We buy for the limb-fitting clinics of a regional public health service, by open tender. We need a passive left prosthetic foot with its pylon, for adults with a below-knee amputation; the clinics make and fit the socket.

1. Quantity: 1,500 legs a year, at no more than 450 euros each delivered.
2. Wearers weigh up to 100 kg. A stride peaks at 1,200 N. The leg must pass ISO 10328 at level P5, with a proof load of 2,240 N and a twist of 50 Nm.
3. No power supply, and nothing that needs oiling or regular adjustment. The heel gives 8 to 12 mm at heel strike. The toes bend at least 15° at push-off and spring back.
4. The foot fits a shoe for a 29 cm foot (300 by 105 mm inside) with a heel of 20 to 25 mm. It must pass for a bare foot in a sandal.
5. Height from the floor to the socket coupling is at least 330 mm as supplied. Clinics must be able to shorten the pylon by up to 120 mm.
6. The pylon is 34 mm outside, to suit our stock of clamps and jigs.
7. The top takes the pyramid on our sockets: dome radius 25 mm, boss 16.8 mm square at its end and 11.7 mm tall, faces at 14°.
8. Fitters set the tilt by 6° each way, fore-and-aft and sideways, at the foot and at the socket. They turn the foot by 30° each way, and shift the socket sideways by 9 mm each way without using up any tilt. One common hand tool does all of this.
9. The ankle has a soft finish for our foam leg covers to start from. It must move aside, uncut, for fitting.
10. Mass is at most 1.4 kg. The leg is worn in sweat and rain.
11. A clinic can replace a worn foot and keep the pylon.

The designer's answer:

**What push-off does to the ankle**

The worst load in walking is at push-off, when the force runs from the socket coupling down to the ball of the foot. I place the ball 108 mm ahead of the ankle bolt and 91 mm below the ankle top, with the coupling about 290 mm above it and, as the pylon leans 3° forwards, 16 mm ahead. That line passes 84 mm ahead of the bolt. So a stride bends the ankle with 1,200 N × 84 mm = 100 Nm, and the proof load with 188 Nm. The 50 Nm twist goes through every joint.

A hinged ankle with rubber bumpers is the first option. A bumper 30 mm ahead of the pin would take 100 Nm / 30 mm = 3.3 kN at every step, and pin and bumper would wear, which need 3 rules out. A carbon leaf foot has no hinge, but laid-up carbon is a poor match for 450 euros. I choose a solid ankle: a rigid keel in moulded foam, a soft heel under it and a flexible strip under the toes. At 1,500 a year, foam moulds are affordable.

The keel is waterproof beech plywood, routed and sealed. Its plies stand upright along the foot, so half of them cross the level planes on which solid wood would split. The section 87 mm ahead of the bolt is 29 mm deep and 45 mm wide. A force under the ball's lowest point, 30 mm further on, gives 36 Nm and under 6 MPa. The proof load makes that 11 MPa, and such plywood breaks at about 40 or more.

The heel wedge is microcellular polyurethane with a modulus of 4 MPa. On a patch of 40 by 40 mm, 1,200 N makes 0.75 MPa, or 19 % strain. Over the 54 mm of foam under the keel's back edge that is about 10 mm. The foot body is firmer at 5 MPa. The sole, 7 mm thick, is firmer again at 6 MPa, since it takes the wear.

The toe strip is moulded nylon, 3 mm thick and 46 mm wide, on five wood screws. Spread over the 75 mm from the keel's nose to the strip's tip, a bend of 20° makes only 1.5 × 0.35/75 × 1,200 MPa = 8 MPa. But the bend gathers near the nose, and there I expect about 30 MPa, close to what moist nylon bears for ever. It must not fold over an edge, so the keel's round nose stands 5 to 6 mm above it and the body's foam fills the gap.

The sole's heel is 22 mm higher than its ball, which suits the shoe.

**Foot to pylon**

For the ankle I repeat the sockets' pyramid coupling. Four M8 screws then set both tilts and lock them, and the foot comes off without disturbing the pylon. The adapter carrying the pyramid has a plate of 70 by 45 mm on the keel. One M10 bolt from the sole holds it: 20 Nm gives about 10 kN. Taken as rigid, the plate tips about its front edge only at 10 kN × 35 mm = 350 Nm. A 30 mm washer puts 16 MPa on the plywood, which bears about 35, and a conical spring washer follows the wood as it settles. Two pegs 58 mm apart take the twist at 860 N each.

The adapter is investment cast in 17-4PH stainless, then machined where it mates. Casting saves milling it from a block, and 1,500 a year would not repay forging dies. Aged to H1025 it yields at 965 MPa and stays tough in sweat.

The lower receiver has a spigot, 40 mm long, bonded inside the tube. The 50 Nm twist shears that glue at only 0.9 MPa. A second clamp here would add mass and a screw, and only one end of the tube has to be cut.

The tube is 6061-T6 with a 2 mm wall. At its foot the load line is 75 mm away, so the proof load gives 168 Nm / 1,520 mm³ = 110 MPa in bending and 11 MPa in compression, against a yield of about 240.

**Turning and shifting the socket**

Turning happens at the tube's top. Grub screws on the tube would need 50 Nm / (17 mm × 0.15) = 20 kN on a 2 mm wall, which would dent it. A split sleeve spreads the grip. An M5 screw at 7 Nm pulls 7 kN, and 2π × 0.15 × 7 kN × 17 mm = 112 Nm. Closing the sleeve uses some of that; I expect 80 to 90 Nm. The slit is 1 mm wide, and each 0.1 mm of play on diameter uses 0.3 mm of it. So the tube is turned to 34 h8 from end to end and fits wherever a clinic cuts it.

For the shift, tilting both couplings in opposite ways would need no extra part. On a leg shortened by 120 mm the two centres are about 200 mm apart, so 9 mm costs 2.6°. Of 7° that leaves 4.4°, short of the 6° asked. I therefore put a dovetail rail on the sleeve and a groove in the top receiver, with 11 mm of travel each way. Two M8 screws at 15 Nm press a hardened steel gib on the rail with 9.4 kN each. An M3 screw in a slot ends the travel.

I estimate up to 600 MPa in the groove's corners in a stride. Aluminium would yield there. Steel for sleeve and receivers would add about 0.2 kg, which on my upper estimate of 1.23 kg breaks the mass limit. They are Ti-6Al-4V, turned and milled from bar, with a yield of 830 MPa. That is the dear choice; the foam, plywood and casting help to pay for it.

**The soft ankle, assembly and service**

A firm foam collar grips the adapter's plate without glue, and a softer cuff glued to it begins the leg cover. Both lift 22 mm up the pylon, which lets a straight key into the ankle screws. A black nylon ring covers the clamp's lugs. There are no cables.

The strip is screwed to the keel and the body foamed round both. The washer goes in, then wedge and sole are glued on. The adapter is bolted from below and a foam plug closes the hole. The pylon is bonded, seated on the dome and locked, and collar and cuff pass down the tube. The sliding clamp is built up separately and goes on last. The lock screws go in dry on their patch: oiled, they would press far harder at the same torque.

**Check against the brief**

- Price: not costed; that must be done before release, titanium parts first. Moulded foam, the plywood keel and the cast adapter serve it.
- Proof load: missed, by estimate. Twist: to be worked out for the two pyramids and the slide, then tested. The sums above leave margin in keel, tube and the clamp's grip, but not in the groove. If its 600 MPa grow with the load, they reach 600 × 2,240 / 1,200 = 1,120 MPa, past the yield. I haven't worked out the standard's ultimate and cyclic loads; the stronger receiver and rail must be sized for them too.
- Heel give: about 10 mm by estimate, to be tested. Toe bend: laid out for 20°, to be tested along with the spring back.
- No upkeep: no oil is needed, as no joint slides or turns in walking. That the lock screws stay tight isn't shown while the metal round their holes can settle; the stronger receiver must cure that.
- Shoe: met, at about 292 by 96 mm with a 22 mm heel. Barefoot, the leg leans back by 4°.
- Look in a sandal: for the clinics to judge; toes and nails are moulded in.
- Height: met, 371 mm. Shortening by 120 mm: met; 64 mm of tube stays bare.
- Tube and socket coupling: met; the tube is 34 mm outside, the seat's radius is 25 mm, and the boss stands 14.5 mm into a pocket 20.6 mm square and 15.2 mm deep.
- Tilt: met, 7° each way at both ends, taken one direction at a time; 6° in both at once is missed, as the boss's corners meet the pocket's at about 5.5° each. For that, the corner radius of both receivers' pockets must shrink from 3 to about 1.5 mm. Turn: met, a full circle. Shift: met, 11 mm each way.
- One tool: met; a 4 mm hexagon key fits every setting screw.
- Soft ankle: met.
- Mass: met by estimate, 1.05 to 1.23 kg as modelled. That leaves 0.17 kg for the stronger receiver and rail, to be checked once they are drawn.
- Sweat and rain: to be tested; the steel screws will rust first. Plain plating or blackening would protect them for less long, so they and their washers have a zinc-flake coating. The torques above still have to be tried afresh for its friction.
- Foot exchange: met.

Two weak spots remain. The toe strip works near its fatigue limit. Ahead of the keel, clear of its countersunk screws, it must be thinner, which lowers its bending stress at a given bend; how thin has to be worked out, and the toes lose some spring. The lock screws' holes leave thin metal at their mouths. With every screw tight, the slide at its end and the clamp turned fore-and-aft, I expect their edges to pass 830 MPa locally and settle. The top receiver needs more metal round holes and groove, and the sleeve a taller rail to make room under the holes, worked out for the proof load with the screws tight; that adds some height and mass. Strip, receiver and sleeve need a fatigue test before delivery. The model below has none of these changes yet, and it can't be released without them.

design.py (build123d, millimetres) builds the pieces and their assembly, and ends with product, the parts list, where each made piece names the folder of its shop programs. Its other words: bodies: what moves as one, the first standing still; joins: how the copies of a body hold; joints: a tree, each at 0 in the pose drawn; after: joints that move first; holds_by: the pair that keeps a setting, or hand, or load; loose: taken away before the rest moves; stops: copies that meet at the end of a range; order: each copy with the way it comes from, and how far; show: about six seconds of the product at work; bends: pressed aside as the other moves; in_place: wound, tied or threaded where it sits; limbs: a latch, tab or flap that bends as part of its piece; carries: the load of its use; yearly: how many are made in a year; spec: the ratings, loads, sizes and flows of such a product; drives: what moves each axis; tools: tool points with their payload. Part 1 of 2:

FILE: design.py
"""Left below-knee prosthesis: cushion-heel foot, pyramid ankle, 34 mm pylon and sliding tube clamp with a pyramid receiver."""

from functools import cache
from math import acos, cos, hypot, radians, sin, sqrt, tan

from build123d import *


# ---- Foot. Origin: the bolt's axis in the flat ankle top; the toes point to -y, the big toe lies at -x.
# The last. Each rib steers the skin from under the sole, round the sole's edge, up to the ankle's rim.
RIBS = [
    [(3, 63, -78), (3, 74, -70), (2, 79, -58), (1, 78, -42), (-1, 73, -26), (-2, 69, -14), (-2, 65, -6), (-2, 62, 0)],  # back of the heel
    [(-12, 54, -78), (-21, 63, -70), (-24, 68, -58), (-25, 67, -42), (-23, 63, -26), (-20, 59, -14), (-18, 54, -6), (-17, 52, 0)],
    [(-21, 29, -79), (-33, 32, -70), (-35, 34, -58), (-35, 35, -42), (-34, 34, -26), (-32, 32, -15), (-31, 30, -6), (-30, 29, 0)],
    [(-18, -11, -77), (-30, -10, -68), (-33, -7, -57), (-36, -3, -42), (-37, 0, -28), (-38, 2, -16), (-39, 3, -7), (-39, 3, 0)],  # inner ankle
    [(-18, -56, -82), (-30, -53, -72), (-36, -50, -63), (-39, -45, -48), (-39, -38, -33), (-37, -30, -20), (-36, -23, -8), (-35, -21, 0)],  # arch
    [(-38, -102, -104), (-50, -100, -96), (-49, -105, -80), (-44, -93, -60), (-37, -76, -42), (-34, -56, -25), (-31, -42, -10), (-30, -36, 0)],  # ball
    [(-37, -163, -96), (-46, -164, -89), (-43, -168, -74), (-37, -148, -67), (-31, -116, -56), (-27, -80, -34), (-25, -54, -11), (-24, -45, 0)],
    [(-32, -210, -90), (-40, -217, -83), (-34, -217, -62), (-26, -185, -66), (-25, -139, -62), (-21, -96, -39), (-18, -62, -10), (-17, -53, 0)],  # big toe
    [(-10, -208, -90), (-10, -219, -82), (-9, -218, -65), (-11, -188, -67), (-15, -143, -62), (-14, -99, -40), (-12, -67, -10), (-10, -59, 0)],  # first toe gap
    [(8, -206, -91), (10, -216, -83), (9, -214, -68), (7, -187, -69), (0, -142, -63), (-4, -99, -41), (-4, -69, -10), (-3, -61, 0)],
    [(19, -195, -93), (24, -202, -84), (23, -201, -70), (22, -177, -70), (15, -138, -65), (8, -96, -42), (4, -64, -11), (4, -58, 0)],
    [(30, -178, -95), (36, -183, -87), (36, -179, -74), (36, -162, -74), (31, -130, -68), (22, -90, -44), (14, -57, -11), (12, -51, 0)],  # last toe gap
    [(41, -160, -97), (51, -162, -89), (49, -161, -75), (46, -143, -74), (41, -115, -69), (31, -79, -46), (22, -49, -11), (19, -42, 0)],  # little toe
    [(43, -116, -103), (53, -115, -96), (50, -112, -79), (45, -98, -68), (40, -78, -55), (34, -56, -35), (28, -36, -10), (27, -31, 0)],
    [(33, -58, -85), (44, -57, -77), (41, -55, -66), (39, -47, -53), (37, -38, -40), (35, -28, -24), (34, -19, -8), (34, -17, 0)],
    [(27, -3, -76), (39, -3, -67), (39, -2, -57), (39, -1, -43), (37, 1, -29), (36, 2, -17), (36, 2, -7), (37, 2, 0)],  # outer ankle
    [(25, 36, -78), (36, 38, -70), (38, 38, -58), (37, 37, -42), (34, 35, -27), (30, 33, -15), (28, 30, -6), (28, 29, 0)],
    [(17, 58, -78), (25, 66, -70), (26, 70, -58), (26, 68, -42), (21, 64, -26), (17, 60, -14), (14, 55, -6), (13, 52, 0)],
]
RIM_LEVEL = len(RIBS[0]) - 1
TOE_GAPS = {8: 6, 9: 6, 10: 6, 11: 5}  # the rib that a gap follows: its depth
GAP_REACH = 7.5  # the toes round off over this width beside a gap
GAP_RUN = [(0.4, 0), (1.2, 0.25), (1.6, 0.7), (2.1, 0.9), (2.9, 1), (3.1, 0.85), (3.3, 0.4), (3.5, 0)]  # level along the rib, share of the depth
NAILS = [(-21.5, -203, 16, 17), (0.5, -208.5, 9, 8), (14, -201, 9, 8), (26.5, -189, 7.5, 8), (39.5, -168.5, 6, 7)]  # x, y, width, length
NAIL_DEPTH, NAIL_FOLD = 0.7, 1.3  # the fold round each nail
SEAM = [(-230, -76.5), (-108, -91), (-33, -67), (90, -67)]  # y, z of the sole's seam: toe, ball, arch, heel
BALL_R, ARCH_R = 90, 100
SOLE_T = 7
BEAD_W, BEAD_H = 1.2, 0.5  # the moulds' seams stand out round the sole, along the wedge and behind the toes
TOE_SEAM = -153  # y of the mould's toe insert
WEDGE_TOP, WEDGE_SLOPE = (60, -3.5), 33  # the heel wedge's seam: y, z at the back, and its angle
VENT_AT, VENT_SIZE, VENT_DEPTH = (3.5, -56.5), (25, 18), 0.5  # x, z of the oval where the mould's vent is dressed off the heel
REACH = 70  # half the width of the slabs that divide the foot

# Polyurethane foams as moulded: g/cm3, Shore A, modulus in MPa. The first three are microcellular, with a tough skin
FOAMS = {"body": (0.4, 60, 5), "heel": (0.35, 55, 4), "sole": (0.5, 65, 6), "collar": (0.15, 25, 1), "cuff": (0.1, 5, 0.15)}

# The keel is beech plywood with its plies upright along the foot, so that half of them cross every plane on which solid wood would split
KEEL_PLAN = [(0, 28, 17), (0, 0, 27), (-3, -45, 20), (-3, -110, 24)]  # x, y, radius of the circles that its outline wraps
KEEL_INSTEP = [(-37, 0), (-87, -52), (-117, -64), (-117, -80), (-97, -80), (-85, -92)]  # y, z from the top's front edge round the nose into a cove, whose foam cushions the toe strip's bend
KEEL_BLENDS = (25, 8, 10, 12)
STRIP_T, STRIP_BACK, STRIP_TIP = 3, -50, -192  # toe strip
STRIP_W, STRIP_X, STRIP_R = 46, -3, 18  # width, middle, corners at the tip
STRIP_SCREWS = [(-10, 7), (10, 7), (0, 19), (-10, 31), (10, 31)]  # across, and along from the strip's back
WOOD_D, WOOD_L, WOOD_PILOT, WOOD_CLEAR = 3.5, 20, 2.5, 3.8  # they take the strip's pull at push-off
BOLT_D, BOLT_L, BOLT_CLEAR, BOLT_SEAT = 10, 35, 10.5, -30  # 20 Nm, 10 kN
WASHER_OD, WASHER_ID, WASHER_T = 30, 10.5, 2.5  # ISO 7093: 16 MPa on the plies' edges, which bear about 35
RECESS_D, RECESS_R = 35, 2  # leaves cheeks of 9.5 and a round corner
LOCK_WASHER_OD, LOCK_WASHER_T, LOCK_WASHER_RISE = 23, 2.5, 0.4  # DIN 6796 M10 as loaded: half flat, so it follows the wood
ACCESS_D, PLUG_HEAD_D = 25, 31  # through the wedge, and through the sole
PLUG_L, PLUG_SQUEEZE, PLUG_LEAD = 24, 2, 2
PINCH_D, PINCH_WEB, PINCH_DEPTH = 22, 6, 6  # two finger pockets leave a web to pull the plug by

# ---- Ankle collar and the foam cuff of the cosmetic cover: height, then width and length as shares of the ankle's rim
COLLAR_H, COLLAR_BAND = 14.5, 3
COLLAR_CORE = [(COLLAR_BAND, 0.86, 0.88), (COLLAR_H, 0.76, 0.77)]
CUFF = [(COLLAR_BAND, 0.99, 0.985), (9.5, 0.96, 0.93), (COLLAR_H, 0.86, 0.84)]
WINDOW, WINDOW_FLARE = (61.5, 43.5, 20, 2.7), 0.5  # length, width, width of the ends, corner radius; it widens upward
NOTCH_R = 4.6  # under the side screws
COLLAR_GRIP, COLLAR_LIFT = 0.4, 22  # the collar is not glued: it grips the adapter's plate, and is lifted for the key

# ---- Modular pyramid coupling (standard face): heights count from the dome's centre
DOME_R, DOME_DROP = 25, 9.5  # the centre lies DOME_DROP under the ankle top
DOME_BLEND = 2  # radius at the dome's foot, where the plate bends most
BOSS_TOP, BOSS_W, BOSS_D, BOSS_ANGLE = 34, 16.8, 21, 14  # BOSS_D: over its turned corners
BOSS_ROOT, BOSS_ROOT_R = 22.3, 2.5
TILT = 7
RIM_H, RIM_D, RECEIVER_D, CONE_H = 18.5, 35.3, 40, 9.3
POCKET_W, POCKET_R, POCKET_DEPTH = 20.6, 3, 15.7  # at its mouth
POCKET_UNDERCUT = 2.6  # its walls lean as the boss does, which meets them at TILT, and leave a diameter of thread
# The top receiver's pocket is blind. Its seat holds the dome higher, so the floor stays thick and clears the boss by 0.5 at every tilt
TOP_RIM_H, TOP_POCKET_DEPTH, TOP_UNDERCUT = 19.5, 15.2, 2.75
DISH_D, DISH_DEPTH = (20, 12), 1.1  # the floor is hollowed only where a tilted boss needs it
SEAT_LEAD_D, SEAT_LEAD_DEPTH = 33.6, 0.3  # a shallow cone leads from the rim into that seat
SET_D, SET_L, SET_TIP_D, SET_PITCH, SET_CROSS = 8, 14, 6.8, 1.25, 12.5  # the screws' axes cross SET_CROSS inside the rim
PLATE, PLATE_T = (70, 45, 28, 6), 4.5  # as WINDOW; under 10 MPa on the keel at push-off; its edge lies under the collar
PILOT_D, PILOT_L, PILOT_PLAY = 16, 14, 0.5
PEG_D, PEG_L, PEG_SPACING, PEG_PLAY = 8, 7, 58, 0.2  # two pegs clock the foot and take its twist; their roots lie near the plate's ends, where it bends little
BOLT_TAP_TOP, BOLT_DRILL_TOP, BOLT_TAP_DRILL = 4.5, 7, 8.5  # the tap runs three pitches past the bolt's tip

# ---- Pylon
TUBE_D, TUBE_WALL, TUBE_L = 34, 2, 222.5  # 34 mm modular tube, turned to h8 from end to end, so it fits the clamp wherever it is cut to the wearer
NECK_D, NECK_H, SHOULDER_H, SHOULDER_R = 37.4, 13.3, 19.5, 1.5
SPIGOT_ROOT_R, TUBE_BEVEL = 0.8, 0.7  # the bevel in the tube's mouth clears that radius
SPIGOT_D, SPIGOT_L, SPIGOT_BORE = 29.7, 40, 25  # bonded in the tube, and long enough not to pry it open at push-off
GLUE_BEAD = 1.2  # the adhesive's fillet, which seals the joint
LEAD = 0.5  # lead-in chamfers

# ---- Sliding tube clamp. Origin: the middle of the sleeve's mouth
SLEEVE_D, SLEEVE_BORE, SLEEVE_DEPTH = 38, 34.06, 38  # takes the 34 mm modular tube, and is slit right up to its shoulder
RELIEF_D, RELIEF_DEPTH = 30, 41  # leaves a roof of 5.5 under the rail
FLARE_D, FLARE_FROM, FLARE_TO, FLARE_R = 45, 39, 44.3, (6, 3)
DECK_H, DECK_FLAT, DECK_BEVEL = 46.5, 19.5, 3.5
RAIL_W, RAIL_H, RAIL_ANGLE, RAIL_ROOT_R, RAIL_END_R = 17, 9.5, 14, 2.5, 1.2
RAIL_EDGE = 1.7  # over this height the rail's edges lean in, clear of the groove's round corners
BAND_D = 37.8  # the milled band under the ring
LUG_W, LUG_FRONT, LUG_H, LUG_BLEND, LUG_R = 26.4, 24.5, 16, 4, (6, 2.5)  # LUG_R: root and corner
SLIT_W, SAW_D, SAW_AT = 1, 40, (-31, 24)  # the slit is wide enough for the lugs to draw the sleeve tight before they meet, and ends in the saw's arc
CLAMP_D, CLAMP_L, CLAMP_PITCH, CLAMP_AT = 5, 18, 0.8, (-20.2, 10.5)
CLAMP_SEAT, CLAMP_NOTCH, CLAMP_CLEAR = -9.8, 9, 5.3  # under the ring
RING_WALL, RING_PLAY, RING_EDGE, RING_DRAFT = 1.5, 0.15, 0.7, 0.5
RING_DIP = (9, 0.6)  # width and depth of the dip in its upper edge, at the front
RING_HOLES = {-1: 9.2, 1: 5}  # side: diameter; for the screw's head, and facing its tip
TOP_H, GROOVE_H, GROOVE_PLAY, FACET, TOP_EDGE = 30.5, 10.3, 0.1, 16.9, 0.4
LIP = 3  # the front jaw's lip is round, the rear one's bevelled
CORNER_R = 2  # in the groove, where a sharp corner would start a crack
SLIDE = 11  # travel each way
STOP_D, STOP_L, STOP_Y, STOP_SLOT_W, STOP_SLOT_DEPTH = 3, 8, 11, 3.6, 3  # it stands up from the deck into a slot in the rear jaw's sole, so the floor that ties the jaws stays whole
LOCK_D, LOCK_L, LOCK_PITCH, LOCK_SPACING, LOCK_H = 8, 12, 1.25, 10, 7  # headless, 9.4 kN each at 15 Nm; LOCK_H: where their axes meet the rail's flank
LOCK_DOG = (5.5, 2)  # diameter and length of the point
LOCK_TAP_DRILL, LOCK_TAP_END, LOCK_DRILL_END = 6.8, 2.1, 0.2  # tap and drill stop this far from the flank, short of the floor that ties the jaws
GIB_L, GIB_H, GIB_T, GIB_DROP = 22, 7, 2, 2.5  # loosened, it rests on the rail's root
GIB_BEVEL, GIB_BEVEL_ANGLE = 3.5, 25  # clears the rail's root
GIB_POCKET, GIB_POCKET_R, GIB_POCKET_H = 2.8, 4, GROOVE_H + 0.05  # one large radius, which runs out in the groove's top

TITANIUM = "Ti-6Al-4V"  # annealed bar to ASTM B348 grade 5, yield 830 MPa: sleeve and both receivers, which would yield in a pure grade
STAINLESS = "17-4PH"  # cast to ASTM A747 CB7Cu-1 and aged to H1025, 35 HRC, yield 965 MPa: the foot adapter, which must stay tough in sweat and rain

# ---- In walking
WEARER_KG, STRIDE_N, PROOF_N = 100, 1200, 2240  # the clamp's rating, the peak of a stride, and the proof load of ISO 10328 level P5
TOE_ROOT, TOE_BEND, STRIP_ROOT, STRIP_BEND = (-155, -74), 20, (-123, -87), 10.5  # at push-off the toes' tips rise 21 mm, and the strip's tip goes with the foam round it
HEEL_BEND = 5.5  # the wedge gives 10 mm at heel strike

# ---- As set up
HEEL_DOWN = 7.2  # barefoot, the foot rocks back on to its heel
PITCH = 3  # the pylon leans forward on the dome
TOE_OUT = -9.5
SHIFT = -3.5
TOP_TIPS = {"front": 8.6, "inner": 10, "rear": 7.1, "outer": 5.9}  # how far each top screw's tip stands from the middle
SIDES = {"front": -90, "inner": 180, "rear": 90, "outer": 0}

FLOOR, CEILING = (Align.CENTER, Align.CENTER, Align.MIN), (Align.CENTER, Align.CENTER, Align.MAX)
BOSS_FOOT = sqrt(DOME_R**2 - (BOSS_D / 2) ** 2)
RAIL_TOP = DECK_H + RAIL_H
STOP_SLOT_L = 2 * SLIDE + STOP_D + 0.1
RAIL_FOOT = RAIL_W / 2 - RAIL_H * tan(radians(RAIL_ANGLE))  # where a flank, drawn on, meets the deck
FACET_AT = (FACET - RAIL_FOOT) * cos(radians(RAIL_ANGLE))  # from the rail's flank to the receiver's flat
PEGS = [(0, side * PEG_SPACING / 2) for side in (-1, 1)]
ARCH_WAY = (Vector(0, *SEAM[1]) - Vector(0, *SEAM[2])).normalized()  # down the straight of the seam, from arch to ball
# The underside of the strip's straight part, from its back edge: y runs forward, z points down.
STRIP_PLANE = Plane(Vector(STRIP_X, *SEAM[2]) + ARCH_WAY * ((STRIP_BACK - SEAM[2][0]) / ARCH_WAY.Y), (1, 0, 0), Vector(1, 0, 0).cross(ARCH_WAY))
# The rail's front flank where the lock screws meet it, in the top receiver: z points out along the screws.
FLANK_PLANE = Plane((0, -RAIL_FOOT - LOCK_H * tan(radians(RAIL_ANGLE)), LOCK_H), (1, 0, 0), (0, -cos(radians(RAIL_ANGLE)), -sin(radians(RAIL_ANGLE))))


# ---- The foot's skin
def blend(points, t, closed=False):
    """The place t on the cubic B-spline that the points steer; an open one ends on its first and last point."""
    if closed:
        k, padded = int(t), [points[-1], *points, *points[:2]]
    else:
        k, padded = min(int(t), len(points) - 2), [points[0] * 2 - points[1], *points, points[-1] * 2 - points[-2]]
    f = t - k
    weights = ((1 - f) ** 3, 3 * f**3 - 6 * f**2 + 4, -3 * f**3 + 3 * f**2 + 3 * f + 1, f**3)
    return sum((p * (w / 6) for p, w in zip(padded[k:], weights)), Vector())


def outline(level, stations):
    """Points of the plain last's outline at one level of its ribs."""
    ring = [blend([Vector(p) for p in rib], level) for rib in RIBS]
    return [blend(ring, u, closed=True) for u in stations]


def gap_share(level):
    for (a, low), (b, high) in zip(GAP_RUN, GAP_RUN[1:]):
        if a <= level < b:
            return low + (high - low) * (level - a) / (b - a)
    return 0


@cache
def skin(grow=0):
    """One loft through the last's outlines, with the gaps between the toes sunk into them; or one parallel to it."""
    beside_gaps = [gap + side * step for gap in TOE_GAPS for side in (-1, 1) for step in (0.04, 0.09, 0.16)]
    stations = sorted([k / 4 for k in range(4 * len(RIBS))] + beside_gaps + [0.12 + rib + k / 4 for rib in (7, 11) for k in (1, 2)])
    wires = []
    for level in (0.1 + k / 5 for k in range(5 * RIM_LEVEL + 1)):
        ring, above, points = outline(level, stations), outline(level + 0.01, stations), []
        for k, p in enumerate(ring):
            outward = (ring[(k + 1) % len(ring)] - ring[k - 1]).cross(above[k] - p).normalized()
            away = {gap: hypot((p - ring[stations.index(gap)]).length, 0.5) - 0.5 for gap in TOE_GAPS}
            points.append(p - outward * (gap_share(level) * sum(depth * max(1 - away[gap] / GAP_REACH, 0) ** 2.5 for gap, depth in TOE_GAPS.items()) - grow))
        wires.append(Wire([Edge.make_spline(points, periodic=True, parameters=[*stations, len(RIBS)])]))
    return Shell.make_loft(wires)


def seam_line(lift=0):
    """The sole's seam seen from the side, or a line parallel to it."""
    corners = [Vector(p) for p in SEAM]
    normals = [(b - a).normalized().rotate(Axis.Z, 90) for a, b in zip(corners, corners[1:])]
    shifts = [(a + b) / (1 + a.dot(b)) for a, b in zip(normals[:1] + normals, normals + normals[-1:])]
    with BuildLine() as line:
        FilletPolyline([p + s * lift for p, s in zip(corners, shifts)], radius=[BALL_R - lift, ARCH_R + lift])
    return line.wire()


def seam_side(lift, to_z):
    """All that lies between a line parallel to the seam and the height to_z, seen from the side."""
    line = seam_line(lift)
    with BuildSketch() as sketch:
        with BuildLine():
            add(line)
            Polyline(line @ 0, ((line @ 0).X, to_z), ((line @ 1).X, to_z), line @ 1)
        make_face()
    return sketch.sketch


def slab(lift, to_z):
    with BuildPart() as part:
        extrude(Plane.YZ * seam_side(lift, to_z), amount=REACH, both=True)
    return part.part


def wedge_z(y):
    return WEDGE_TOP[1] + (y - WEDGE_TOP[0]) * tan(radians(WEDGE_SLOPE))


# The wedge begins where its slope leaves the keel's underside.
WEDGE_NOSE = Axis((0, *WEDGE_TOP), (0, cos(radians(WEDGE_SLOPE)), sin(radians(WEDGE_SLOPE)))).intersect(STRIP_PLANE.offset(-STRIP_T)).Y


def wedge_room(lift=0):
    back = SEAM[-1][0] + 10
    with BuildPart() as part:
        with BuildSketch(Plane.YZ):
            Polygon((WEDGE_NOSE, -120), (back, -120), (back, wedge_z(back) + lift), (WEDGE_NOSE, wedge_z(WEDGE_NOSE) + lift), align=None)
        extrude(amount=REACH + 1, both=True)
    return part.part


def inside_skin(block, grow=0):
    """The part of a block that lies inside the foot's skin."""
    return min(Compound(block.split(skin(grow), Keep.ALL)).solids(), key=lambda s: s.bounding_box().size.X)


@cache
def upper():
    """The whole foot above the sole."""
    return inside_skin(slab(0, 0))


@cache
def foot_outside():
    """The foot body as the mould's cavity shapes it."""
    with BuildPart() as nail_folds:
        with BuildSketch():
            for x, y, width, length in NAILS:
                with Locations((x, y)):
                    corner = 0.42 * min(width, length)
                    RectangleRounded(width + NAIL_FOLD, length + NAIL_FOLD, corner + NAIL_FOLD / 2)
                    RectangleRounded(width - NAIL_FOLD, length - NAIL_FOLD, corner - NAIL_FOLD / 2, mode=Mode.SUBTRACT)
        extrude(amount=-100)
        add(slab(2, 0), mode=Mode.INTERSECT)
        add(Pos(0, 0, -NAIL_DEPTH) * upper(), mode=Mode.SUBTRACT)
    with BuildPart() as toe_seam, Locations((0, TOE_SEAM, 0)):
        Box(2 * REACH + 2, BEAD_W, 300)
    with BuildPart() as part:
        add(upper())
        for seam in (wedge_room(BEAD_W) - wedge_room(), toe_seam.part):
            add(inside_skin(seam & slab(0, 0), BEAD_H))
        add(wedge_room(), mode=Mode.SUBTRACT)
        add(nail_folds.part, mode=Mode.SUBTRACT)
    return part.part


def wrap(circles):
    """The outline that a cord makes round a row of circles, from back to front."""
    with BuildSketch() as sketch:
        for (x0, y0, r0), (x1, y1, r1) in zip(circles, circles[1:]):
            a, b = Vector(x0, y0), Vector(x1, y1)
            lean = acos((r0 - r1) / (b - a).length)
            ways = [(b - a).normalized() * cos(lean) + (b - a).normalized().rotate(Axis.Z, 90) * (side * sin(lean)) for side in (-1, 1)]
            Polygon(a + ways[0] * r0, b + ways[0] * r1, b + ways[1] * r1, a + ways[1] * r0, align=None)
        for x, y, r in circles:
            with Locations((x, y)):
                Circle(r)
    return sketch.sketch


def keel_side():
    """The keel seen from the side: flat top, sloping instep, round nose, bed for the toe strip, and the cut-away heel that lies on the wedge."""
    front = KEEL_INSTEP[-1][0]
    with BuildSketch() as sketch:
        with BuildLine():
            FilletPolyline(KEEL_INSTEP, radius=list(KEEL_BLENDS))
            Polyline(KEEL_INSTEP[-1], (front, wedge_z(front)), WEDGE_TOP, (WEDGE_TOP[0], 0), KEEL_INSTEP[0])
        make_face()
        add(seam_side(STRIP_T, wedge_z(front) - 1), mode=Mode.SUBTRACT)
    return sketch.sketch


@cache
def keel_blank():
    with BuildPart() as part:
        extrude(Plane.YZ * keel_side(), amount=REACH, both=True)
        extrude(wrap(KEEL_PLAN), amount=-100, mode=Mode.INTERSECT)
    return part.part


def adapter_seats():
    """The holes in the keel's top for the adapter's pilot and pegs. Pins of the foot's mould enter them too."""
    with BuildPart() as part:
        Cylinder((PILOT_D + PILOT_PLAY) / 2, PILOT_L + 1, align=CEILING)
        with Locations(*PEGS):
            Cylinder((PEG_D + PEG_PLAY) / 2, PEG_L + 1, align=CEILING)
    return part.part


def washer_recess():
    """The recess in the keel's underside. A boss of the foot's mould enters it too."""
    with BuildPart() as part:
        with Locations((0, 0, BOLT_SEAT)):
            Cylinder(RECESS_D / 2, 40, align=CEILING)
        fillet(part.edges().group_by(Axis.Z)[-1], RECESS_R)
    return part.part


def make_keel():
    with BuildPart() as part:
        add(keel_blank())
        Hole(BOLT_CLEAR / 2)
        add([adapter_seats(), washer_recess()], mode=Mode.SUBTRACT)
        with Locations(STRIP_PLANE.offset(-STRIP_T)), Locations(*STRIP_SCREWS):
            Hole(WOOD_PILOT / 2, WOOD_L - STRIP_T + 1)
    return part.part


@cache
def strip_blank():
    with BuildPart() as part:
        add(slab(0, 0) - slab(STRIP_T, 1))
        with BuildSketch(Plane.XY) as plan:
            with Locations((STRIP_X, STRIP_TIP)):
                Rectangle(STRIP_W, -STRIP_TIP, align=(Align.CENTER, Align.MIN))
            fillet(plan.vertices().group_by(Axis.Y)[0], STRIP_R)
        extrude(amount=-120, mode=Mode.INTERSECT)
        split(bisect_by=Plane(STRIP_PLANE.origin, z_dir=ARCH_WAY))
    return part.part


def make_toe_strip():
    with BuildPart() as part:
        add(strip_blank())
        with Locations(STRIP_PLANE), Locations(*STRIP_SCREWS):
            CounterSinkHole(WOOD_CLEAR / 2, WOOD_D, STRIP_T, counter_sink_angle=90)
    return part.part


def make_foot_body():
    with BuildPart() as part:
        add(foot_outside())
        add([keel_blank(), strip_blank()], mode=Mode.SUBTRACT)
    return part.part


@cache
def wedge_blank():
    with BuildPart() as vent:
        with BuildSketch(Plane.XZ), Locations(VENT_AT):
            Ellipse(VENT_SIZE[0] / 2, VENT_SIZE[1] / 2)
        extrude(amount=-SEAM[-1][0])
        add(Pos(0, -VENT_DEPTH, 0) * upper(), mode=Mode.SUBTRACT)
    with BuildPart() as part:
        add(upper())
        add(wedge_room(), mode=Mode.INTERSECT)
        add(vent.part, mode=Mode.SUBTRACT)
        with BuildSketch(Plane.XY.offset(BOLT_SEAT - WASHER_T)):  # a boss fills the keel's recess and keeps the washer on its seat
            Circle(RECESS_D / 2)
        extrude(amount=wedge_z(-RECESS_D / 2) - 1 - BOLT_SEAT + WASHER_T)
    return part.part


def make_heel_wedge():
    with BuildPart() as part:
        add(wedge_blank())
        Hole(ACCESS_D / 2, 120)
    return part.part


@cache
def make_sole():
    with BuildPart() as part:
        add(inside_skin(slab(-SOLE_T, 0) - slab(0, 1)))
        add(inside_skin(slab(-BEAD_W, 0) - slab(0, 1), BEAD_H))
        Hole(PLUG_HEAD_D / 2, 120)
    return part.part


def finger_pockets():
    with BuildPart() as part:
        with BuildSketch():
            Circle(PINCH_D / 2)
            Rectangle(PINCH_WEB, PINCH_D, mode=Mode.SUBTRACT)
        extrude(amount=PINCH_DEPTH)
    return part.part


def make_access_plug():
    """Its head lies flush in the sole and stops on the wedge."""
    with BuildPart() as part:
        Cylinder((PLUG_HEAD_D + PLUG_SQUEEZE) / 2, SOLE_T, align=FLOOR)
        Cylinder((ACCESS_D + PLUG_SQUEEZE) / 2, PLUG_L, align=FLOOR)
        chamfer(part.edges().group_by(Axis.Z)[-1], PLUG_LEAD)
        add(finger_pockets(), mode=Mode.SUBTRACT)
    return part.part


# ---- Ankle
def lozenge(length, width, end_width, corner_r, grow=0):
    """The outline of the adapter's plate and of the collar's window: round in the middle, tapering to square ends."""
    r, corner = width / 2, Vector(end_width / 2, length / 2)
    touch = corner.normalized() * (r * r / corner.length) + corner.normalized().rotate(Axis.Z, -90) * (r * sqrt(1 - (r / corner.length) ** 2))
    with BuildSketch() as sketch:
        with BuildLine():
            FilletPolyline(touch, corner, (-corner.X, corner.Y), (-touch.X, touch.Y), radius=corner_r)
            FilletPolyline(-touch, -corner, (corner.X, -corner.Y), (touch.X, -touch.Y), radius=corner_r)
            for side in (1, -1):
                ThreePointArc((side * touch.X, touch.Y), (side * r, 0), (side * touch.X, -touch.Y))
        make_face()
        if grow:
            offset(amount=grow)
    return sketch.sketch


def rim_outline(z, width=1, length=1):
    points = outline(RIM_LEVEL, [k / 2 for k in range(2 * len(RIBS))])
    return Face(Wire([Edge.make_spline([Vector(p.X * width, p.Y * length, z) for p in points], periodic=True, parameters=list(range(len(points) + 1)))]))


def screw_plane(side):
    """A set screw's axis in a receiver whose rim lies on z = 0 and opens downward: z points out along the screw."""
    way = Vector(cos(radians(BOSS_ANGLE)), 0, -sin(radians(BOSS_ANGLE))).rotate(Axis.Z, SIDES[side])
    return Plane((0, 0, SET_CROSS), Vector(0, 0, 1).cross(way), way)


@cache
def collar_blank():
    """The collar before the recess in its underside."""
    with BuildPart() as part:
        loft([rim_outline(0), rim_outline(*CUFF[0])])
        loft([rim_outline(*level) for level in COLLAR_CORE])
        loft([lozenge(*WINDOW), Pos(0, 0, COLLAR_H) * lozenge(*WINDOW, WINDOW_FLARE)], mode=Mode.SUBTRACT)
        with BuildSketch(Plane.YZ), Locations((0, COLLAR_H + 0.5)):
            Circle(NOTCH_R)
        extrude(amount=REACH, both=True, mode=Mode.SUBTRACT)
    return part.part


def plate_recess():
    with BuildPart() as part:
        extrude(lozenge(*PLATE, -COLLAR_GRIP), amount=PLATE_T)
    return part.part


def make_ankle_collar():
    with BuildPart() as part:
        add(collar_blank())
        add(plate_recess(), mode=Mode.SUBTRACT)
    return part.part


def make_cover_cuff():
    with BuildPart() as part:
        loft([rim_outline(*level) for level in CUFF])
        loft([rim_outline(*level) for level in COLLAR_CORE], mode=Mode.SUBTRACT)
    return part.part


def boss_half(h):
    """Half the boss's width at a height above the dome's centre."""
    return BOSS_W / 2 - (BOSS_TOP - h) * tan(radians(BOSS_ANGLE))


def dome_point(h):
    """Radius, and height above the ankle top, of the dome at a height above its centre."""
    return sqrt(DOME_R**2 - h**2), h - DOME_DROP


def dome_blend():
    """Where the radius at the dome's foot leaves the dome, and where it meets the plate."""
    h, reach = DOME_DROP + PLATE_T + DOME_BLEND, DOME_R + DOME_BLEND
    return dome_point(h * DOME_R / reach), (sqrt(reach**2 - h**2), PLATE_T)


def make_foot_adapter():
    top, root = BOSS_TOP - DOME_DROP, BOSS_ROOT - DOME_DROP
    with BuildPart() as part:
        extrude(lozenge(*PLATE), amount=PLATE_T)
        with BuildSketch(Plane.XZ):
            with BuildLine():
                (foot, run_out), crown = dome_blend(), dome_point(BOSS_FOOT)
                Polyline(crown, (crown[0], top), (0, top), (0, -PILOT_L), (PILOT_D / 2, -PILOT_L), (PILOT_D / 2, PLATE_T), run_out)
                RadiusArc(run_out, foot, DOME_BLEND)
                RadiusArc(foot, crown, -DOME_R)
            make_face()
        revolve(axis=Axis.Z)
        for plane in (Plane.XZ, Plane.YZ):  # the pyramid's faces with their root radius
            with BuildSketch(plane) as sketch:
                Polygon((boss_half(BOSS_ROOT), root), (BOSS_D, root), (BOSS_D, top), (BOSS_W / 2, top), align=None)
                fillet(sketch.vertices().sort_by(Axis.X)[0], BOSS_ROOT_R)
                mirror(about=Plane.YZ)
            extrude(amount=BOSS_D, both=True, mode=Mode.SUBTRACT)
        with Locations(*PEGS):
            Cylinder(PEG_D / 2, PEG_L, align=CEILING)
        chamfer(part.edges().filter_by(GeomType.CIRCLE).filter_by_position(Axis.Z, -PILOT_L, -PEG_L), LEAD)
        with BuildSketch(Plane.XZ):  # M10, blind, for the foot bolt
            r, core = BOLT_D / 2, BOLT_TAP_DRILL / 2
            Polygon((0, -PILOT_L), (r, -PILOT_L), (r, BOLT_TAP_TOP), (core, BOLT_TAP_TOP), (core, BOLT_DRILL_TOP), (0, BOLT_DRILL_TOP + core * tan(radians(20))), align=None)
        revolve(axis=Axis.Z, mode=Mode.SUBTRACT)
    return part.part


@cache
def socket(rim_h=RIM_H, depth=POCKET_DEPTH, undercut=POCKET_UNDERCUT):
    """The room in a receiver: spherical seat, undercut square pocket and four M8 holes. The rim lies on z = 0."""
    with BuildPart() as part:
        with Locations((0, 0, -rim_h)):
            Sphere(DOME_R, rotation=(0, 0, 45))
        split(bisect_by=Plane.XY.offset(-1))
        for z, grow in ((0, 0), (depth - undercut / tan(radians(BOSS_ANGLE)), 0), (depth, undercut)):
            with BuildSketch(Plane.XY.offset(z)):
                RectangleRounded(POCKET_W + 2 * grow, POCKET_W + 2 * grow, POCKET_R + grow)
        loft(ruled=True)
        with Locations(*[screw_plane(side).offset(SET_D) for side in SIDES]):
            Cylinder(SET_D / 2, RECEIVER_D / 2, align=FLOOR)
    return part.part


def lower_profile():
    top, r = SHOULDER_H + SPIGOT_L, SPIGOT_D / 2
    return [(RIM_D / 2, 0), (RECEIVER_D / 2, CONE_H), (NECK_D / 2, NECK_H), (NECK_D / 2, SHOULDER_H), (r, SHOULDER_H), (r, top - 1), (r - LEAD, top)]


def make_lower_receiver():
    with BuildPart() as part:
        with BuildSketch(Plane.XZ) as sketch:
            Polygon((0, 0), *lower_profile(), (SPIGOT_BORE / 2, SHOULDER_H + SPIGOT_L), (SPIGOT_BORE / 2, POCKET_DEPTH), (0, POCKET_DEPTH), align=None)
            for d, radius in ((NECK_D, SHOULDER_R), (SPIGOT_D, SPIGOT_ROOT_R)):
                fillet(sketch.vertices().sort_by_distance((d / 2, SHOULDER_H))[0], radius)
        revolve(axis=Axis.Z)
        add(socket(), mode=Mode.SUBTRACT)
    return part.part


def tube_profile():
    """The wall's section, from the lower end up the outside and down the bore."""
    r, bore = TUBE_D / 2, TUBE_D / 2 - TUBE_WALL
    return [(r, 0), (r, TUBE_L - LEAD), (r - LEAD, TUBE_L), (bore + TUBE_BEVEL, TUBE_L), (bore, TUBE_L - TUBE_BEVEL), (bore, TUBE_BEVEL), (bore + TUBE_BEVEL, 0)]


def make_tube():
    with BuildPart() as part:
        with BuildSketch(Plane.XZ):
            Polygon(*tube_profile(), align=None)
        revolve(axis=Axis.Z)
    return part.part


def make_glue_bead():
    """In the corner between the tube and the round edge of the receiver's shoulder."""
    r, crest = TUBE_D / 2, NECK_D / 2 - SHOULDER_R
    toe = Vector(crest, -SHOULDER_R) + Vector(SHOULDER_R, 0).rotate(Axis.Z, 45)
    with BuildPart() as part:
        with BuildSketch(Plane.XZ):
            with BuildLine():
                Polyline((r, GLUE_BEAD), (r, 0), (crest, 0))
                RadiusArc((crest, 0), toe, SHOULDER_R)
                RadiusArc(toe, (r, GLUE_BEAD), -2 * GLUE_BEAD)
            make_face()
        revolve(axis=Axis.Z)
    return part.part


# ---- Sliding tube clamp
def lug_outline(grow=0):
    """The sleeve's lower end with its lug, or an outline parallel to it."""
    with BuildSketch() as sketch:
        Circle(BAND_D / 2 + grow)
        Rectangle(LUG_W + 2 * grow, LUG_FRONT + grow, align=(Align.CENTER, Align.MAX))
        fillet(sketch.vertices().group_by(Axis.Y)[1], LUG_R[0] - grow)
        fillet(sketch.vertices().group_by(Axis.Y)[0], LUG_R[1] + grow)
    return sketch.sketch


def sleeve_profile(flange_r):
    """The sleeve as turned, from the mouth's rim to the rail's end; the lug is cut from the flange."""
    r, flare = SLEEVE_D / 2, FLARE_D / 2
    with BuildLine() as line:
        Line((flange_r, 0), (flange_r, LUG_H))
        FilletPolyline((flange_r, LUG_H), (r, LUG_H), (r, FLARE_FROM), (flare, FLARE_TO), (flare, RAIL_TOP), (flare - 2 * RAIL_END_R, RAIL_TOP), radius=[LUG_BLEND, *FLARE_R, RAIL_END_R])
    return line.wire()


def sleeve_bore():
    r = SLEEVE_BORE / 2
    return [(r + LEAD, 0), (r, LEAD), (r, SLEEVE_DEPTH), (RELIEF_D / 2, SLEEVE_DEPTH), (RELIEF_D / 2, RELIEF_DEPTH), (0, RELIEF_DEPTH)]


def rail_edge():
    """Half width and height of the rail's edge, from its top down to the flank."""
    lean = RAIL_EDGE * tan(radians(RAIL_ANGLE))
    return [(RAIL_W / 2 - 2 * lean, RAIL_TOP), (RAIL_W / 2 - lean, RAIL_TOP - RAIL_EDGE)]


def make_sleeve():
    with BuildPart() as part:
        with BuildSketch(Plane.XZ):
            with BuildLine():
                outer = sleeve_profile(hypot(LUG_W / 2, LUG_FRONT))
                add(outer)
                Polyline(outer @ 0, *sleeve_bore(), (0, RAIL_TOP), outer @ 1)
            make_face()
        revolve(axis=Axis.Z)
        with BuildSketch():
            Circle(REACH)
            add(lug_outline(), mode=Mode.SUBTRACT)
        extrude(amount=LUG_H + LUG_BLEND, mode=Mode.SUBTRACT)
        with BuildSketch(Plane.YZ) as sketch:  # flat, bevel, deck and flank, front and rear
            Polygon((DECK_FLAT, FLARE_FROM - 5), (FLARE_D, FLARE_FROM - 5), (FLARE_D, RAIL_TOP), *rail_edge(), (RAIL_FOOT, DECK_H), (DECK_FLAT - DECK_BEVEL, DECK_H), (DECK_FLAT, DECK_H - DECK_BEVEL), align=None)
            fillet(sketch.vertices().sort_by(Axis.X)[0], RAIL_ROOT_R)
            mirror(about=Plane.YZ)
        extrude(amount=FLARE_D, both=True, mode=Mode.SUBTRACT)
        with BuildSketch(Plane.YZ):
            SlotCenterPoint((SAW_AT[0], 0), SAW_AT, SAW_D)
        extrude(amount=SLIT_W / 2, both=True, mode=Mode.SUBTRACT)
        with BuildSketch(Plane.YZ.offset(CLAMP_SEAT)):
            SlotCenterPoint((CLAMP_AT[0] - CLAMP_NOTCH, CLAMP_AT[1]), CLAMP_AT, CLAMP_NOTCH)
        extrude(amount=-LUG_W, mode=Mode.SUBTRACT)
        for d, length in ((CLAMP_CLEAR, -LUG_W), (CLAMP_D, LUG_W)):
            with BuildSketch(Plane.YZ), Locations(CLAMP_AT):
                Circle(d / 2)
            extrude(amount=length, mode=Mode.SUBTRACT)
        with Locations((0, STOP_Y, DECK_H)):
            Hole(STOP_D / 2, DECK_H - RELIEF_DEPTH)
    return part.part


def ring_room(grow=0):
    """The drafted inside of the ring, or a body parallel to it."""
    with BuildPart() as part:
        loft([Pos(0, 0, z) * lug_outline(RING_PLAY + grow + (LUG_H - z) * tan(radians(RING_DRAFT))) for z in (0, LUG_H)], ruled=True)
    return part.part


def ring_blank():
    """The black cover round the clamp, before its holes."""
    with BuildPart() as part:
        add(ring_room(RING_WALL))
        fillet(part.edges().group_by(Axis.Z)[0] + part.edges().group_by(Axis.Z)[-1], RING_EDGE)
        add(ring_room(), mode=Mode.SUBTRACT)
        with BuildSketch(Plane.XZ), Locations((0, LUG_H)):
            Ellipse(RING_DIP[0] / 2, RING_DIP[1])
        extrude(amount=REACH, mode=Mode.SUBTRACT)
    return part.part


def ring_hole(side):
    with BuildPart() as part:
        with BuildSketch(Plane.YZ.offset(-side * CLAMP_SEAT)), Locations(CLAMP_AT):
            Circle(RING_HOLES[side] / 2)
        extrude(amount=side * REACH)
    return part.part


def make_clamp_ring():
    with BuildPart() as part:
        add(ring_blank())
        add([ring_hole(side) for side in RING_HOLES], mode=Mode.SUBTRACT)
    return part.part


def groove_half(z):
    return RAIL_FOOT + GROOVE_PLAY + z * tan(radians(RAIL_ANGLE))


TOP_SOCKET = Location((0, 0, TOP_H), (180, 0, 0))
# The centre of a round corner of the groove: half width and height.
CORNER = (groove_half(GROOVE_H - CORNER_R) - CORNER_R / cos(radians(RAIL_ANGLE)), GROOVE_H - CORNER_R)
# The centre line of the gib pocket's radius, from which z runs down the flank.
GIB_POCKET_AXIS = Axis(FLANK_PLANE.offset(GIB_POCKET - GIB_POCKET_R).origin, FLANK_PLANE.y_dir).intersect(Plane.XY.offset(GIB_POCKET_H - GIB_POCKET_R))
GIB_POCKET_PLANE = Plane(GIB_POCKET_AXIS, (1, 0, 0), -FLANK_PLANE.y_dir)


def dish_profile():
    return [(DISH_D[0] / 2, TOP_H - TOP_POCKET_DEPTH), (DISH_D[1] / 2, TOP_H - TOP_POCKET_DEPTH - DISH_DEPTH)]


def seat_lead():
    """The cone from the top receiver's rim down to its spherical seat."""
    return [(SEAT_LEAD_D / 2, TOP_H), (dome_point(TOP_RIM_H + SEAT_LEAD_DEPTH)[0], TOP_H - SEAT_LEAD_DEPTH)]


def gib_pocket():
    """The room for the gib in the front jaw: a slot with a half-round end all along."""
    with BuildPart() as part:
        with BuildSketch(GIB_POCKET_PLANE):
            SlotCenterToCenter(GIB_L, 2 * GIB_POCKET_R)
        extrude(amount=GROOVE_H)
        with BuildSketch(GIB_POCKET_PLANE):
            SlotCenterToCenter(GIB_L, 2 * GIB_POCKET_R)
            split(bisect_by=Plane.XZ)
        revolve(axis=Axis(GIB_POCKET_AXIS, (1, 0, 0)), revolution_arc=180)
    return part.part

def make_top_receiver():
    with BuildPart() as part:
        with BuildSketch(Plane.XZ):
            r, (rim, floor), lead = RECEIVER_D / 2, dish_profile(), seat_lead()
            Polygon((0, 0), (r - TOP_EDGE, 0), (r, TOP_EDGE), (r, TOP_H - CONE_H), (RIM_D / 2, TOP_H), *lead, (rim[0], lead[1][1]), rim, floor, (0, floor[1]), align=None)
        revolve(axis=Axis.Z)
        add(TOP_SOCKET * socket(TOP_RIM_H, TOP_POCKET_DEPTH, TOP_UNDERCUT), mode=Mode.SUBTRACT)
        with BuildSketch(Plane.YZ):  # the dovetail groove with its lips and round corners
            lip, top = groove_half(LIP), groove_half(GROOVE_H)
            with BuildLine():
                FilletPolyline((-lip, LIP), (-top, GROOVE_H), (top, GROOVE_H), (lip, LIP), radius=CORNER_R)
                Polyline((lip, LIP), (lip + LIP, 0), (-lip - LIP, 0))
                RadiusArc((-lip - LIP, 0), (-lip, LIP), -LIP)
            make_face()
        extrude(amount=RECEIVER_D, both=True, mode=Mode.SUBTRACT)
        with BuildSketch(Plane.YZ):  # the slanted flats
            Polygon((FACET, 0), (RECEIVER_D, 0), (FACET + TOP_H * tan(radians(RAIL_ANGLE)), TOP_H), align=None)
            mirror(about=Plane.YZ)
        extrude(amount=RECEIVER_D, both=True, mode=Mode.SUBTRACT)
        add(gib_pocket(), mode=Mode.SUBTRACT)
        with BuildSketch(), Locations((0, STOP_Y)):
            SlotOverall(STOP_SLOT_L, STOP_SLOT_W)
        extrude(amount=STOP_SLOT_DEPTH, mode=Mode.SUBTRACT)
        with Locations(FLANK_PLANE.offset(FACET_AT)), GridLocations(LOCK_SPACING, 0, 2, 1):  # M8 for the lock screws
            CounterBoreHole(LOCK_TAP_DRILL / 2, LOCK_D / 2, FACET_AT - LOCK_TAP_END, FACET_AT - LOCK_DRILL_END)
    return part.part


def make_gib():
    low, high = -GIB_DROP - GIB_H / 2, GIB_H / 2 - GIB_DROP
    with BuildPart() as part:
        with BuildSketch(Plane.YZ):
            Polygon((low + GIB_BEVEL, 0), (high, 0), (high, GIB_T), (low, GIB_T), (low, GIB_BEVEL * tan(radians(GIB_BEVEL_ANGLE))), align=None)
        extrude(amount=GIB_L / 2, both=True)
    return part.part


# ---- Bought fasteners
def shank(d, length, point):
    with BuildPart() as part:
        Cylinder(d / 2, length, align=CEILING)
        chamfer(part.edges().group_by(Axis.Z)[0], point)
    return part.part


def cap_screw(d, length, head_d, head_h, key):
    with BuildPart() as part:
        Cylinder(head_d / 2, head_h, align=FLOOR)
        chamfer(part.edges().group_by(Axis.Z)[-1], head_d / 20)
        add(shank(d, length, min(0.12 * d, 0.6)))
        with BuildSketch(Plane.XY.offset(head_h)):
            RegularPolygon(key / 2, 6, major_radius=False)
        extrude(amount=-min(0.55 * d, 0.75 * head_h), mode=Mode.SUBTRACT)
    return part.part


def make_foot_bolt():
    return cap_screw(BOLT_D, BOLT_L, 16, 10, 8)


def make_clamp_screw():
    return cap_screw(CLAMP_D, CLAMP_L, 8.5, 5, 4)


def grub_screw(d, length, tip_d, key):
    with BuildPart() as part:
        add(shank(d, length, (d - tip_d) / 2))
        chamfer(part.edges().group_by(Axis.Z)[-1], d / 16)
        with BuildSketch():
            RegularPolygon(key / 2, 6, major_radius=False)
        extrude(amount=-0.7 * d, mode=Mode.SUBTRACT)
    return part.part


def make_set_screw():
    return grub_screw(SET_D, SET_L, SET_TIP_D, 4)


def make_lock_screw():
    with BuildPart() as part:
        add(grub_screw(LOCK_D, LOCK_L - LOCK_DOG[1], LOCK_TAP_DRILL, 4))
        with Locations((0, 0, -LOCK_L)):
            Cylinder(LOCK_DOG[0] / 2, LOCK_DOG[1], align=FLOOR)
    return part.part


def make_stop_screw():
    return cap_screw(STOP_D, STOP_L, 5.5, 3, 2.5)


def make_strip_screw():
    with BuildPart() as part:
        with BuildSketch(Plane.XZ):
            r = WOOD_D / 2
            Polygon((0, 0), (0, -WOOD_L), (0.1, -WOOD_L), (r, 1.2 * WOOD_D - WOOD_L), (r, -r), (WOOD_D, 0), align=None)
        revolve(axis=Axis.Z)
    return part.part


def make_washer():
    with BuildPart() as part:
        Cylinder(WASHER_OD / 2, WASHER_T, align=FLOOR)
        Hole(WASHER_ID / 2)
    return part.part


def make_lock_washer():
    inner, outer = BOLT_CLEAR / 2, LOCK_WASHER_OD / 2
    with BuildPart() as part:
        with BuildSketch(Plane.XZ):
            Polygon((outer, 0), (outer, LOCK_WASHER_T), (inner, LOCK_WASHER_RISE + LOCK_WASHER_T), (inner, LOCK_WASHER_RISE), align=None)
        revolve(axis=Axis.Z)
    return part.part


# ---- Where the links stand
def ankle_tip(side, pitch=PITCH, roll=0, rim_h=RIM_H):
    """How far along its axis a set screw's tip stands when it bears on the boss."""
    screw = screw_plane(side)
    face = screw.z_dir.rotate(Axis.X, -pitch).rotate(Axis.Y, -roll)
    gap = screw.z_dir.dot(Vector(BOSS_W / 2, 0, BOSS_TOP).rotate(Axis.Z, SIDES[side])) - face.dot(Vector(0, 0, rim_h + SET_CROSS))
    return (gap + SET_TIP_D / 2 * face.cross(screw.z_dir).length) / face.dot(screw.z_dir)


ANKLE_H = SOLE_T + BALL_R - (seam_line().edges()[1].arc_center.rotate(Axis.Z, -HEEL_DOWN)).Y  # the ball of the foot touches the floor
FOOT = Location((0, 0, ANKLE_H), (-HEEL_DOWN, 0, 0))
DOME = FOOT * Pos(0, 0, -DOME_DROP) * Rot(PITCH, 0, 0)
PYLON = DOME * Pos(0, 0, RIM_H)
CLAMP = PYLON * Pos(0, 0, SHOULDER_H + TUBE_L - SLEEVE_DEPTH) * Rot(0, 0, TOE_OUT)
TOP = CLAMP * Pos(SHIFT, 0, DECK_H)
SEAT = TOP * Pos(0, 0, TOP_H)
ANKLE_SCREWS = {side: PYLON * screw_plane(side).offset(ankle_tip(side) + SET_L).location for side in SIDES}
TOP_SCREWS = {side: SEAT * Rot(0, 0, SIDES[side]) * Rot(180, 0, 0) * screw_plane("outer").offset(tip + SET_L).location for side, tip in TOP_TIPS.items()}
LOCK_SCREWS = [TOP * FLANK_PLANE.location * Pos(side * LOCK_SPACING / 2, 0, GIB_T + LOCK_L) for side in (-1, 1)]
CLAMP_SCREW = CLAMP * Location((CLAMP_SEAT, *CLAMP_AT), (0, -90, 0))
UNDER_KEEL = FOOT * Location((0, 0, BOLT_SEAT), (180, 0, 0))

if __name__ == "__main__":
    set_screw, lock_screw, strip_screw = make_set_screw(), make_lock_screw(), make_strip_screw()
    assembly = Compound(children=[
        FOOT * make_foot_body(),  # Foot body-1
        FOOT * make_keel(),  # Keel-1
        FOOT * make_toe_strip(),  # Toe strip-1
        *[FOOT * STRIP_PLANE.location * Pos(at) * strip_screw for at in STRIP_SCREWS],  # Strip screw
        FOOT * make_heel_wedge(),  # Heel wedge-1
        FOOT * make_sole(),  # Sole-1
        FOOT * Pos(0, 0, SEAM[-1][1] - SOLE_T) * make_access_plug(),  # Access plug-1
        UNDER_KEEL * make_washer(),  # Washer-1
        UNDER_KEEL * Pos(0, 0, WASHER_T) * make_lock_washer(),  # Lock washer-1
        UNDER_KEEL * Pos(0, 0, WASHER_T + LOCK_WASHER_RISE + LOCK_WASHER_T) * make_foot_bolt(),  # Foot bolt-1
        FOOT * make_foot_adapter(),  # Foot adapter-1
        FOOT * make_ankle_collar(),  # Ankle collar-1
        FOOT * make_cover_cuff(),  # Cover cuff-1
        PYLON * make_lower_receiver(),  # Lower receiver-1
        PYLON * Pos(0, 0, SHOULDER_H) * make_tube(),  # Tube-1
        PYLON * Pos(0, 0, SHOULDER_H) * make_glue_bead(),  # Glue bead-1
        *[place * set_screw for place in [*ANKLE_SCREWS.values(), *TOP_SCREWS.values()]],  # Set screw
        CLAMP * make_sleeve(),  # Sleeve-1
        CLAMP * make_clamp_ring(),  # Clamp ring-1
        CLAMP_SCREW * make_clamp_screw(),  # Clamp screw-1
        CLAMP * Location((0, STOP_Y, RELIEF_DEPTH), (180, 0, 0)) * make_stop_screw(),  # Stop screw-1
        TOP * make_top_receiver(),  # Top receiver-1
        TOP * FLANK_PLANE.location * make_gib(),  # Gib-1
        *[place * lock_screw for place in LOCK_SCREWS],  # Lock screw
    ])


def foam_grade(name):
    density, shore, modulus = FOAMS[name]
    return f"polyurethane, {density} g/cm3, Shore A {shore}, {modulus} MPa"


def point(place, *local):
    return list((place * Pos(*local or (0, 0, 0))).position)


def way(place, *local):
    return list(Vector(point(place, *local)) - place.position)


def screw_joint(name, on, place, pitch, out, into=0, **more):
    """A screw that backs out by `out` mm and runs in by `into` mm."""
    return {"name": name, "type": "screw", "on": on, "moves": name, "at": point(place), "axis": way(place, 0, 0, 1), "pitch": pitch, "range": [-360 * into / pitch, 360 * out / pitch], **more}


def flex(name, copy, root, toward, angle):
    """All of a piece that lies ahead of (-1) or behind (1) a root at y, z bends up about it."""
    ends = sorted((root[0], toward * 250))
    return {"name": name, "of": copy, "box": [[-REACH, ends[0], -110], [REACH, ends[1], -30]], "at": point(FOOT, 0, *root), "axis": [toward, 0, 0], "range": [0, angle]}


def aligned(pitch, roll):
    """The pylon set to this pitch and roll, with each ankle screw turned to follow the boss."""
    turns = {f"ankle {side} screw": 360 * (ankle_tip(side, pitch, roll) - ankle_tip(side)) / SET_PITCH for side in SIDES}
    return {"ankle.lean": PITCH - pitch, "ankle.tilt": roll, **turns}


def ankle_screw(side):
    """It runs furthest in when the others are backed out and the pylon leans away from its face of the boss."""
    lean = {"front": {"ankle.lean": PITCH - TILT}, "rear": {"ankle.lean": PITCH + TILT}, "inner": {"ankle.tilt": -TILT}, "outer": {"ankle.tilt": TILT}}[side]
    others = {name: turn for name, turn in ANKLE_FREE.items() if side not in name}
    return screw_joint(f"ankle {side} screw", "pylon", ANKLE_SCREWS[side], SET_PITCH, TIP_OUT - ankle_tip(side), ankle_tip(side) - TIP_IN, after={**others, **lean})


def stride(heel, toe):
    """Heel and toes bent by these shares of their travel."""
    return {"heel": heel * HEEL_BEND, "toe": toe * TOE_BEND, "toe sole": toe * TOE_BEND, "toe strip": toe * STRIP_BEND}


def top_turns(degrees):
    """Two top screws run in as their opposites back out, which tilts the socket's pyramid."""
    return {f"top {side} screw": sense * degrees for side, sense in zip(SIDES, (-1, -1, 1, 1))}


TIP_IN, TIP_OUT = ankle_tip("front", TILT), ankle_tip("rear", TILT) + 0.2  # a set screw's travel over the pyramid's whole tilt
TOP_TIP_IN, TOP_TIP_OUT = (ankle_tip(side, TILT, 0, TOP_RIM_H) for side in ("front", "rear"))
ANKLE_FREE = {f"ankle {side} screw": 360 * (TIP_OUT - ankle_tip(side)) / SET_PITCH for side in SIDES}
SLIDE_FREE, SLIDE_LOCKED = ({f"lock screw {k}": turn for k in (1, 2)} for turn in (180, 0))
CLAMP_FREE = {"clamp screw": 180}
OVER_BALL = list((Vector(point(FOOT, 0, *SEAM[1])) - SEAT.position).normalized())  # the load's line at push-off
SKIN = "#e2b77f plastic"

product = {
    "name": "Below-knee prosthesis: cushion-heel foot, pylon and sliding adapter",
    "yearly": 1500,
    "pieces": {  # the finish "zinc steel" is a zinc-flake coating, against sweat and rain
        "Foot body": {"folder": "foot_body", "material": "foam", "grade": foam_grade("body"), "finish": SKIN},
        "Keel": {"folder": "keel", "material": "plywood", "finish": "beech"},
        "Toe strip": {"folder": "toe_strip", "material": "PA6", "finish": "white plastic"},
        "Strip screw": {"bought": f"WOOD {WOOD_D}x{WOOD_L}", "finish": "stainless steel"},
        "Heel wedge": {"folder": "heel_wedge", "material": "foam", "grade": foam_grade("heel"), "finish": "#dab283 plastic"},
        "Sole": {"folder": "sole", "material": "foam", "grade": foam_grade("sole"), "finish": "#d6ac72 plastic"},
        "Access plug": {"folder": "access_plug", "material": "foam", "grade": foam_grade("heel"), "finish": "#d6ac72 plastic"},
        "Washer": {"bought": f"large washer ISO7093 M{BOLT_D}, {WASHER_OD} x {WASHER_T}", "material": "zinc steel", "finish": "zinc steel", "grams": 12.2},
        "Lock washer": {"bought": f"conical spring washer DIN 6796 M{BOLT_D}, {BOLT_CLEAR} x {LOCK_WASHER_OD} x {LOCK_WASHER_T}", "material": "spring steel", "finish": "zinc steel", "grams": 6.5},
        "Foot bolt": {"bought": f"ISO4762 M{BOLT_D}x{BOLT_L}", "finish": "zinc steel"},
        "Foot adapter": {"folder": "foot_adapter", "material": "stainless steel 420", "alloy": STAINLESS, "finish": "stainless steel"},
        "Ankle collar": {"folder": "ankle_collar", "material": "foam", "grade": foam_grade("collar"), "finish": "#f4f1e6 plastic"},
        "Cover cuff": {"folder": "cover_cuff", "material": "foam", "grade": foam_grade("cuff"), "finish": "#b9801f plastic"},
        "Lower receiver": {"folder": "lower_receiver", "material": "titanium grade 2", "alloy": TITANIUM, "finish": "titanium"},
        "Tube": {"folder": "tube", "material": "aluminium 6061-T6", "finish": "aluminium"},
        "Glue bead": {"bought": "two-part epoxy resin adhesive, as cured", "material": "resin", "finish": "#6f7048 plastic", "grams": 0.2},
        "Set screw": {"bought": f"ISO4026 M{SET_D}x{SET_L}", "finish": "zinc steel"},
        "Sleeve": {"folder": "sleeve", "material": "titanium grade 2", "alloy": TITANIUM, "finish": "titanium"},
        "Clamp ring": {"folder": "clamp_ring", "material": "PA6", "finish": "black plastic"},
        "Clamp screw": {"bought": f"ISO4762 M{CLAMP_D}x{CLAMP_L}", "finish": "zinc steel"},  # class 12.9
        "Stop screw": {"bought": f"ISO4762 M{STOP_D}x{STOP_L}", "finish": "zinc steel"},
        "Top receiver": {"folder": "top_receiver", "material": "titanium grade 2", "alloy": TITANIUM, "finish": "titanium"},
        "Gib": {"folder": "gib", "material": "stainless steel 420", "finish": "stainless steel"},
        "Lock screw": {"bought": f"socket set screw ASME B18.3.6M M{LOCK_D}x{LOCK_L}, 45 HRC, half dog point, locking patch", "material": "alloy steel 42CrMo4", "finish": "zinc steel", "grams": 3,
                       "threads": [{"male": True, "d": LOCK_D, "pitch": LOCK_PITCH, "from": [0, 0, 0], "to": [0, 0, LOCK_DOG[1] - LOCK_L]}]},
    },
    "bodies": {
        "foot": ["Foot body-1"],
        "collar": ["Ankle collar-1", "Cover cuff-1"],
        "pylon": ["Lower receiver-1", "Tube-1", "Glue bead-1"],
        "clamp": ["Sleeve-1", "Clamp ring-1", "Stop screw-1"],
        "clamp screw": ["Clamp screw-1"],
        "top": ["Top receiver-1", "Gib-1"],
        **{f"ankle {side} screw": [f"Set screw-{k}"] for k, side in enumerate(SIDES, 1)},
        **{f"top {side} screw": [f"Set screw-{k}"] for k, side in enumerate(SIDES, 5)},
        **{f"lock screw {k}": [f"Lock screw-{k}"] for k in (1, 2)},
    },
    "joins": [
        ["Foot body-1", "Keel-1", "overmould"],
        ["Foot body-1", "Toe strip-1", "overmould"],
        ["Heel wedge-1", "Foot body-1", "glue"],
        ["Heel wedge-1", "Keel-1", "glue"],
        ["Sole-1", "Foot body-1", "glue"],
        ["Sole-1", "Toe strip-1", "glue"],
        ["Sole-1", "Heel wedge-1", "glue"],
        ["Access plug-1", "Heel wedge-1", "press"],
        ["Cover cuff-1", "Ankle collar-1", "glue"],
        ["Tube-1", "Lower receiver-1", "glue"],
        ["Glue bead-1", "Tube-1", "glue"],
    ],
    "joints": [  # set and lock screws take 15 Nm, the clamp screw 7 Nm, the foot bolt 20 Nm; the lock screws go in dry, on their patch, and the others with thread locker
        # Collar and cuff pull off the adapter's plate and up the tube, so that a straight key enters the ankle's screws.
        {"name": "collar", "type": "slide", "on": "foot", "moves": "collar", "at": point(FOOT), "axis": way(FOOT, 0, 0, 1), "range": [0, COLLAR_LIFT], "loose": True,
         "holds_by": ["Ankle collar-1", "Foot adapter-1"]},
        # Two axes, pitch and roll, on a seat that the screws draw on to the dome: the screws' tips on the boss's flats keep it from turning about the pylon until they are backed out
        {"name": "ankle", "type": "ball", "on": "foot", "moves": "pylon", "at": point(DOME), "axis": way(DOME, 0, 0, 1),
         "range": {"tilt": [-TILT, TILT], "lean": [PITCH - TILT, PITCH + TILT]}, "after": ANKLE_FREE, "holds_by": ["Set screw-1", "Foot adapter-1"]},
        {"name": "toe-out", "type": "hinge", "on": "pylon", "moves": "clamp", "at": point(CLAMP), "axis": way(CLAMP, 0, 0, 1), "after": CLAMP_FREE, "holds_by": ["Sleeve-1", "Tube-1"]},
        {"name": "slide", "type": "slide", "on": "clamp", "moves": "top", "at": point(TOP), "axis": way(TOP, 1, 0, 0),
         "range": [-SLIDE - SHIFT, SLIDE - SHIFT], "after": SLIDE_FREE, "holds_by": ["Gib-1", "Sleeve-1"]},
        # Each screw's range is its working travel; any of them can be screwed right out
        *[ankle_screw(side) for side in SIDES],
        screw_joint("clamp screw", "clamp", CLAMP_SCREW, CLAMP_PITCH, CLAMP_PITCH),
        # Top pitch and roll, TILT each way: these four tilt a socket's pyramid and stop against it, and no socket is fitted
        *[screw_joint(f"top {side} screw", "top", place, SET_PITCH, TOP_TIP_OUT - TOP_TIPS[side], TOP_TIPS[side] - TOP_TIP_IN) for side, place in TOP_SCREWS.items()],
        *[screw_joint(f"lock screw {k}", "top", place, LOCK_PITCH, LOCK_PITCH) for k, place in enumerate(LOCK_SCREWS, 1)],
    ],
    "drives": [],  # passive: no motors, cables or boards; the wearer bends heel and toes, and a hex key sets the rest
    "limbs": [
        flex("toe", "Foot body-1", TOE_ROOT, -1, TOE_BEND),
        {**flex("toe sole", "Sole-1", (TOE_ROOT[0], -88), -1, TOE_BEND), "after": {"toe": TOE_BEND}},  # glued under the toes, it bends only as far as they have
        flex("toe strip", "Toe strip-1", STRIP_ROOT, -1, STRIP_BEND),
        flex("heel", "Sole-1", (SEAM[2][0], -72), 1, HEEL_BEND),
    ],
    "bends": [["Heel wedge-1", "Sole-1"]],  # the wedge is squeezed between keel and sole, and carries the heel's load
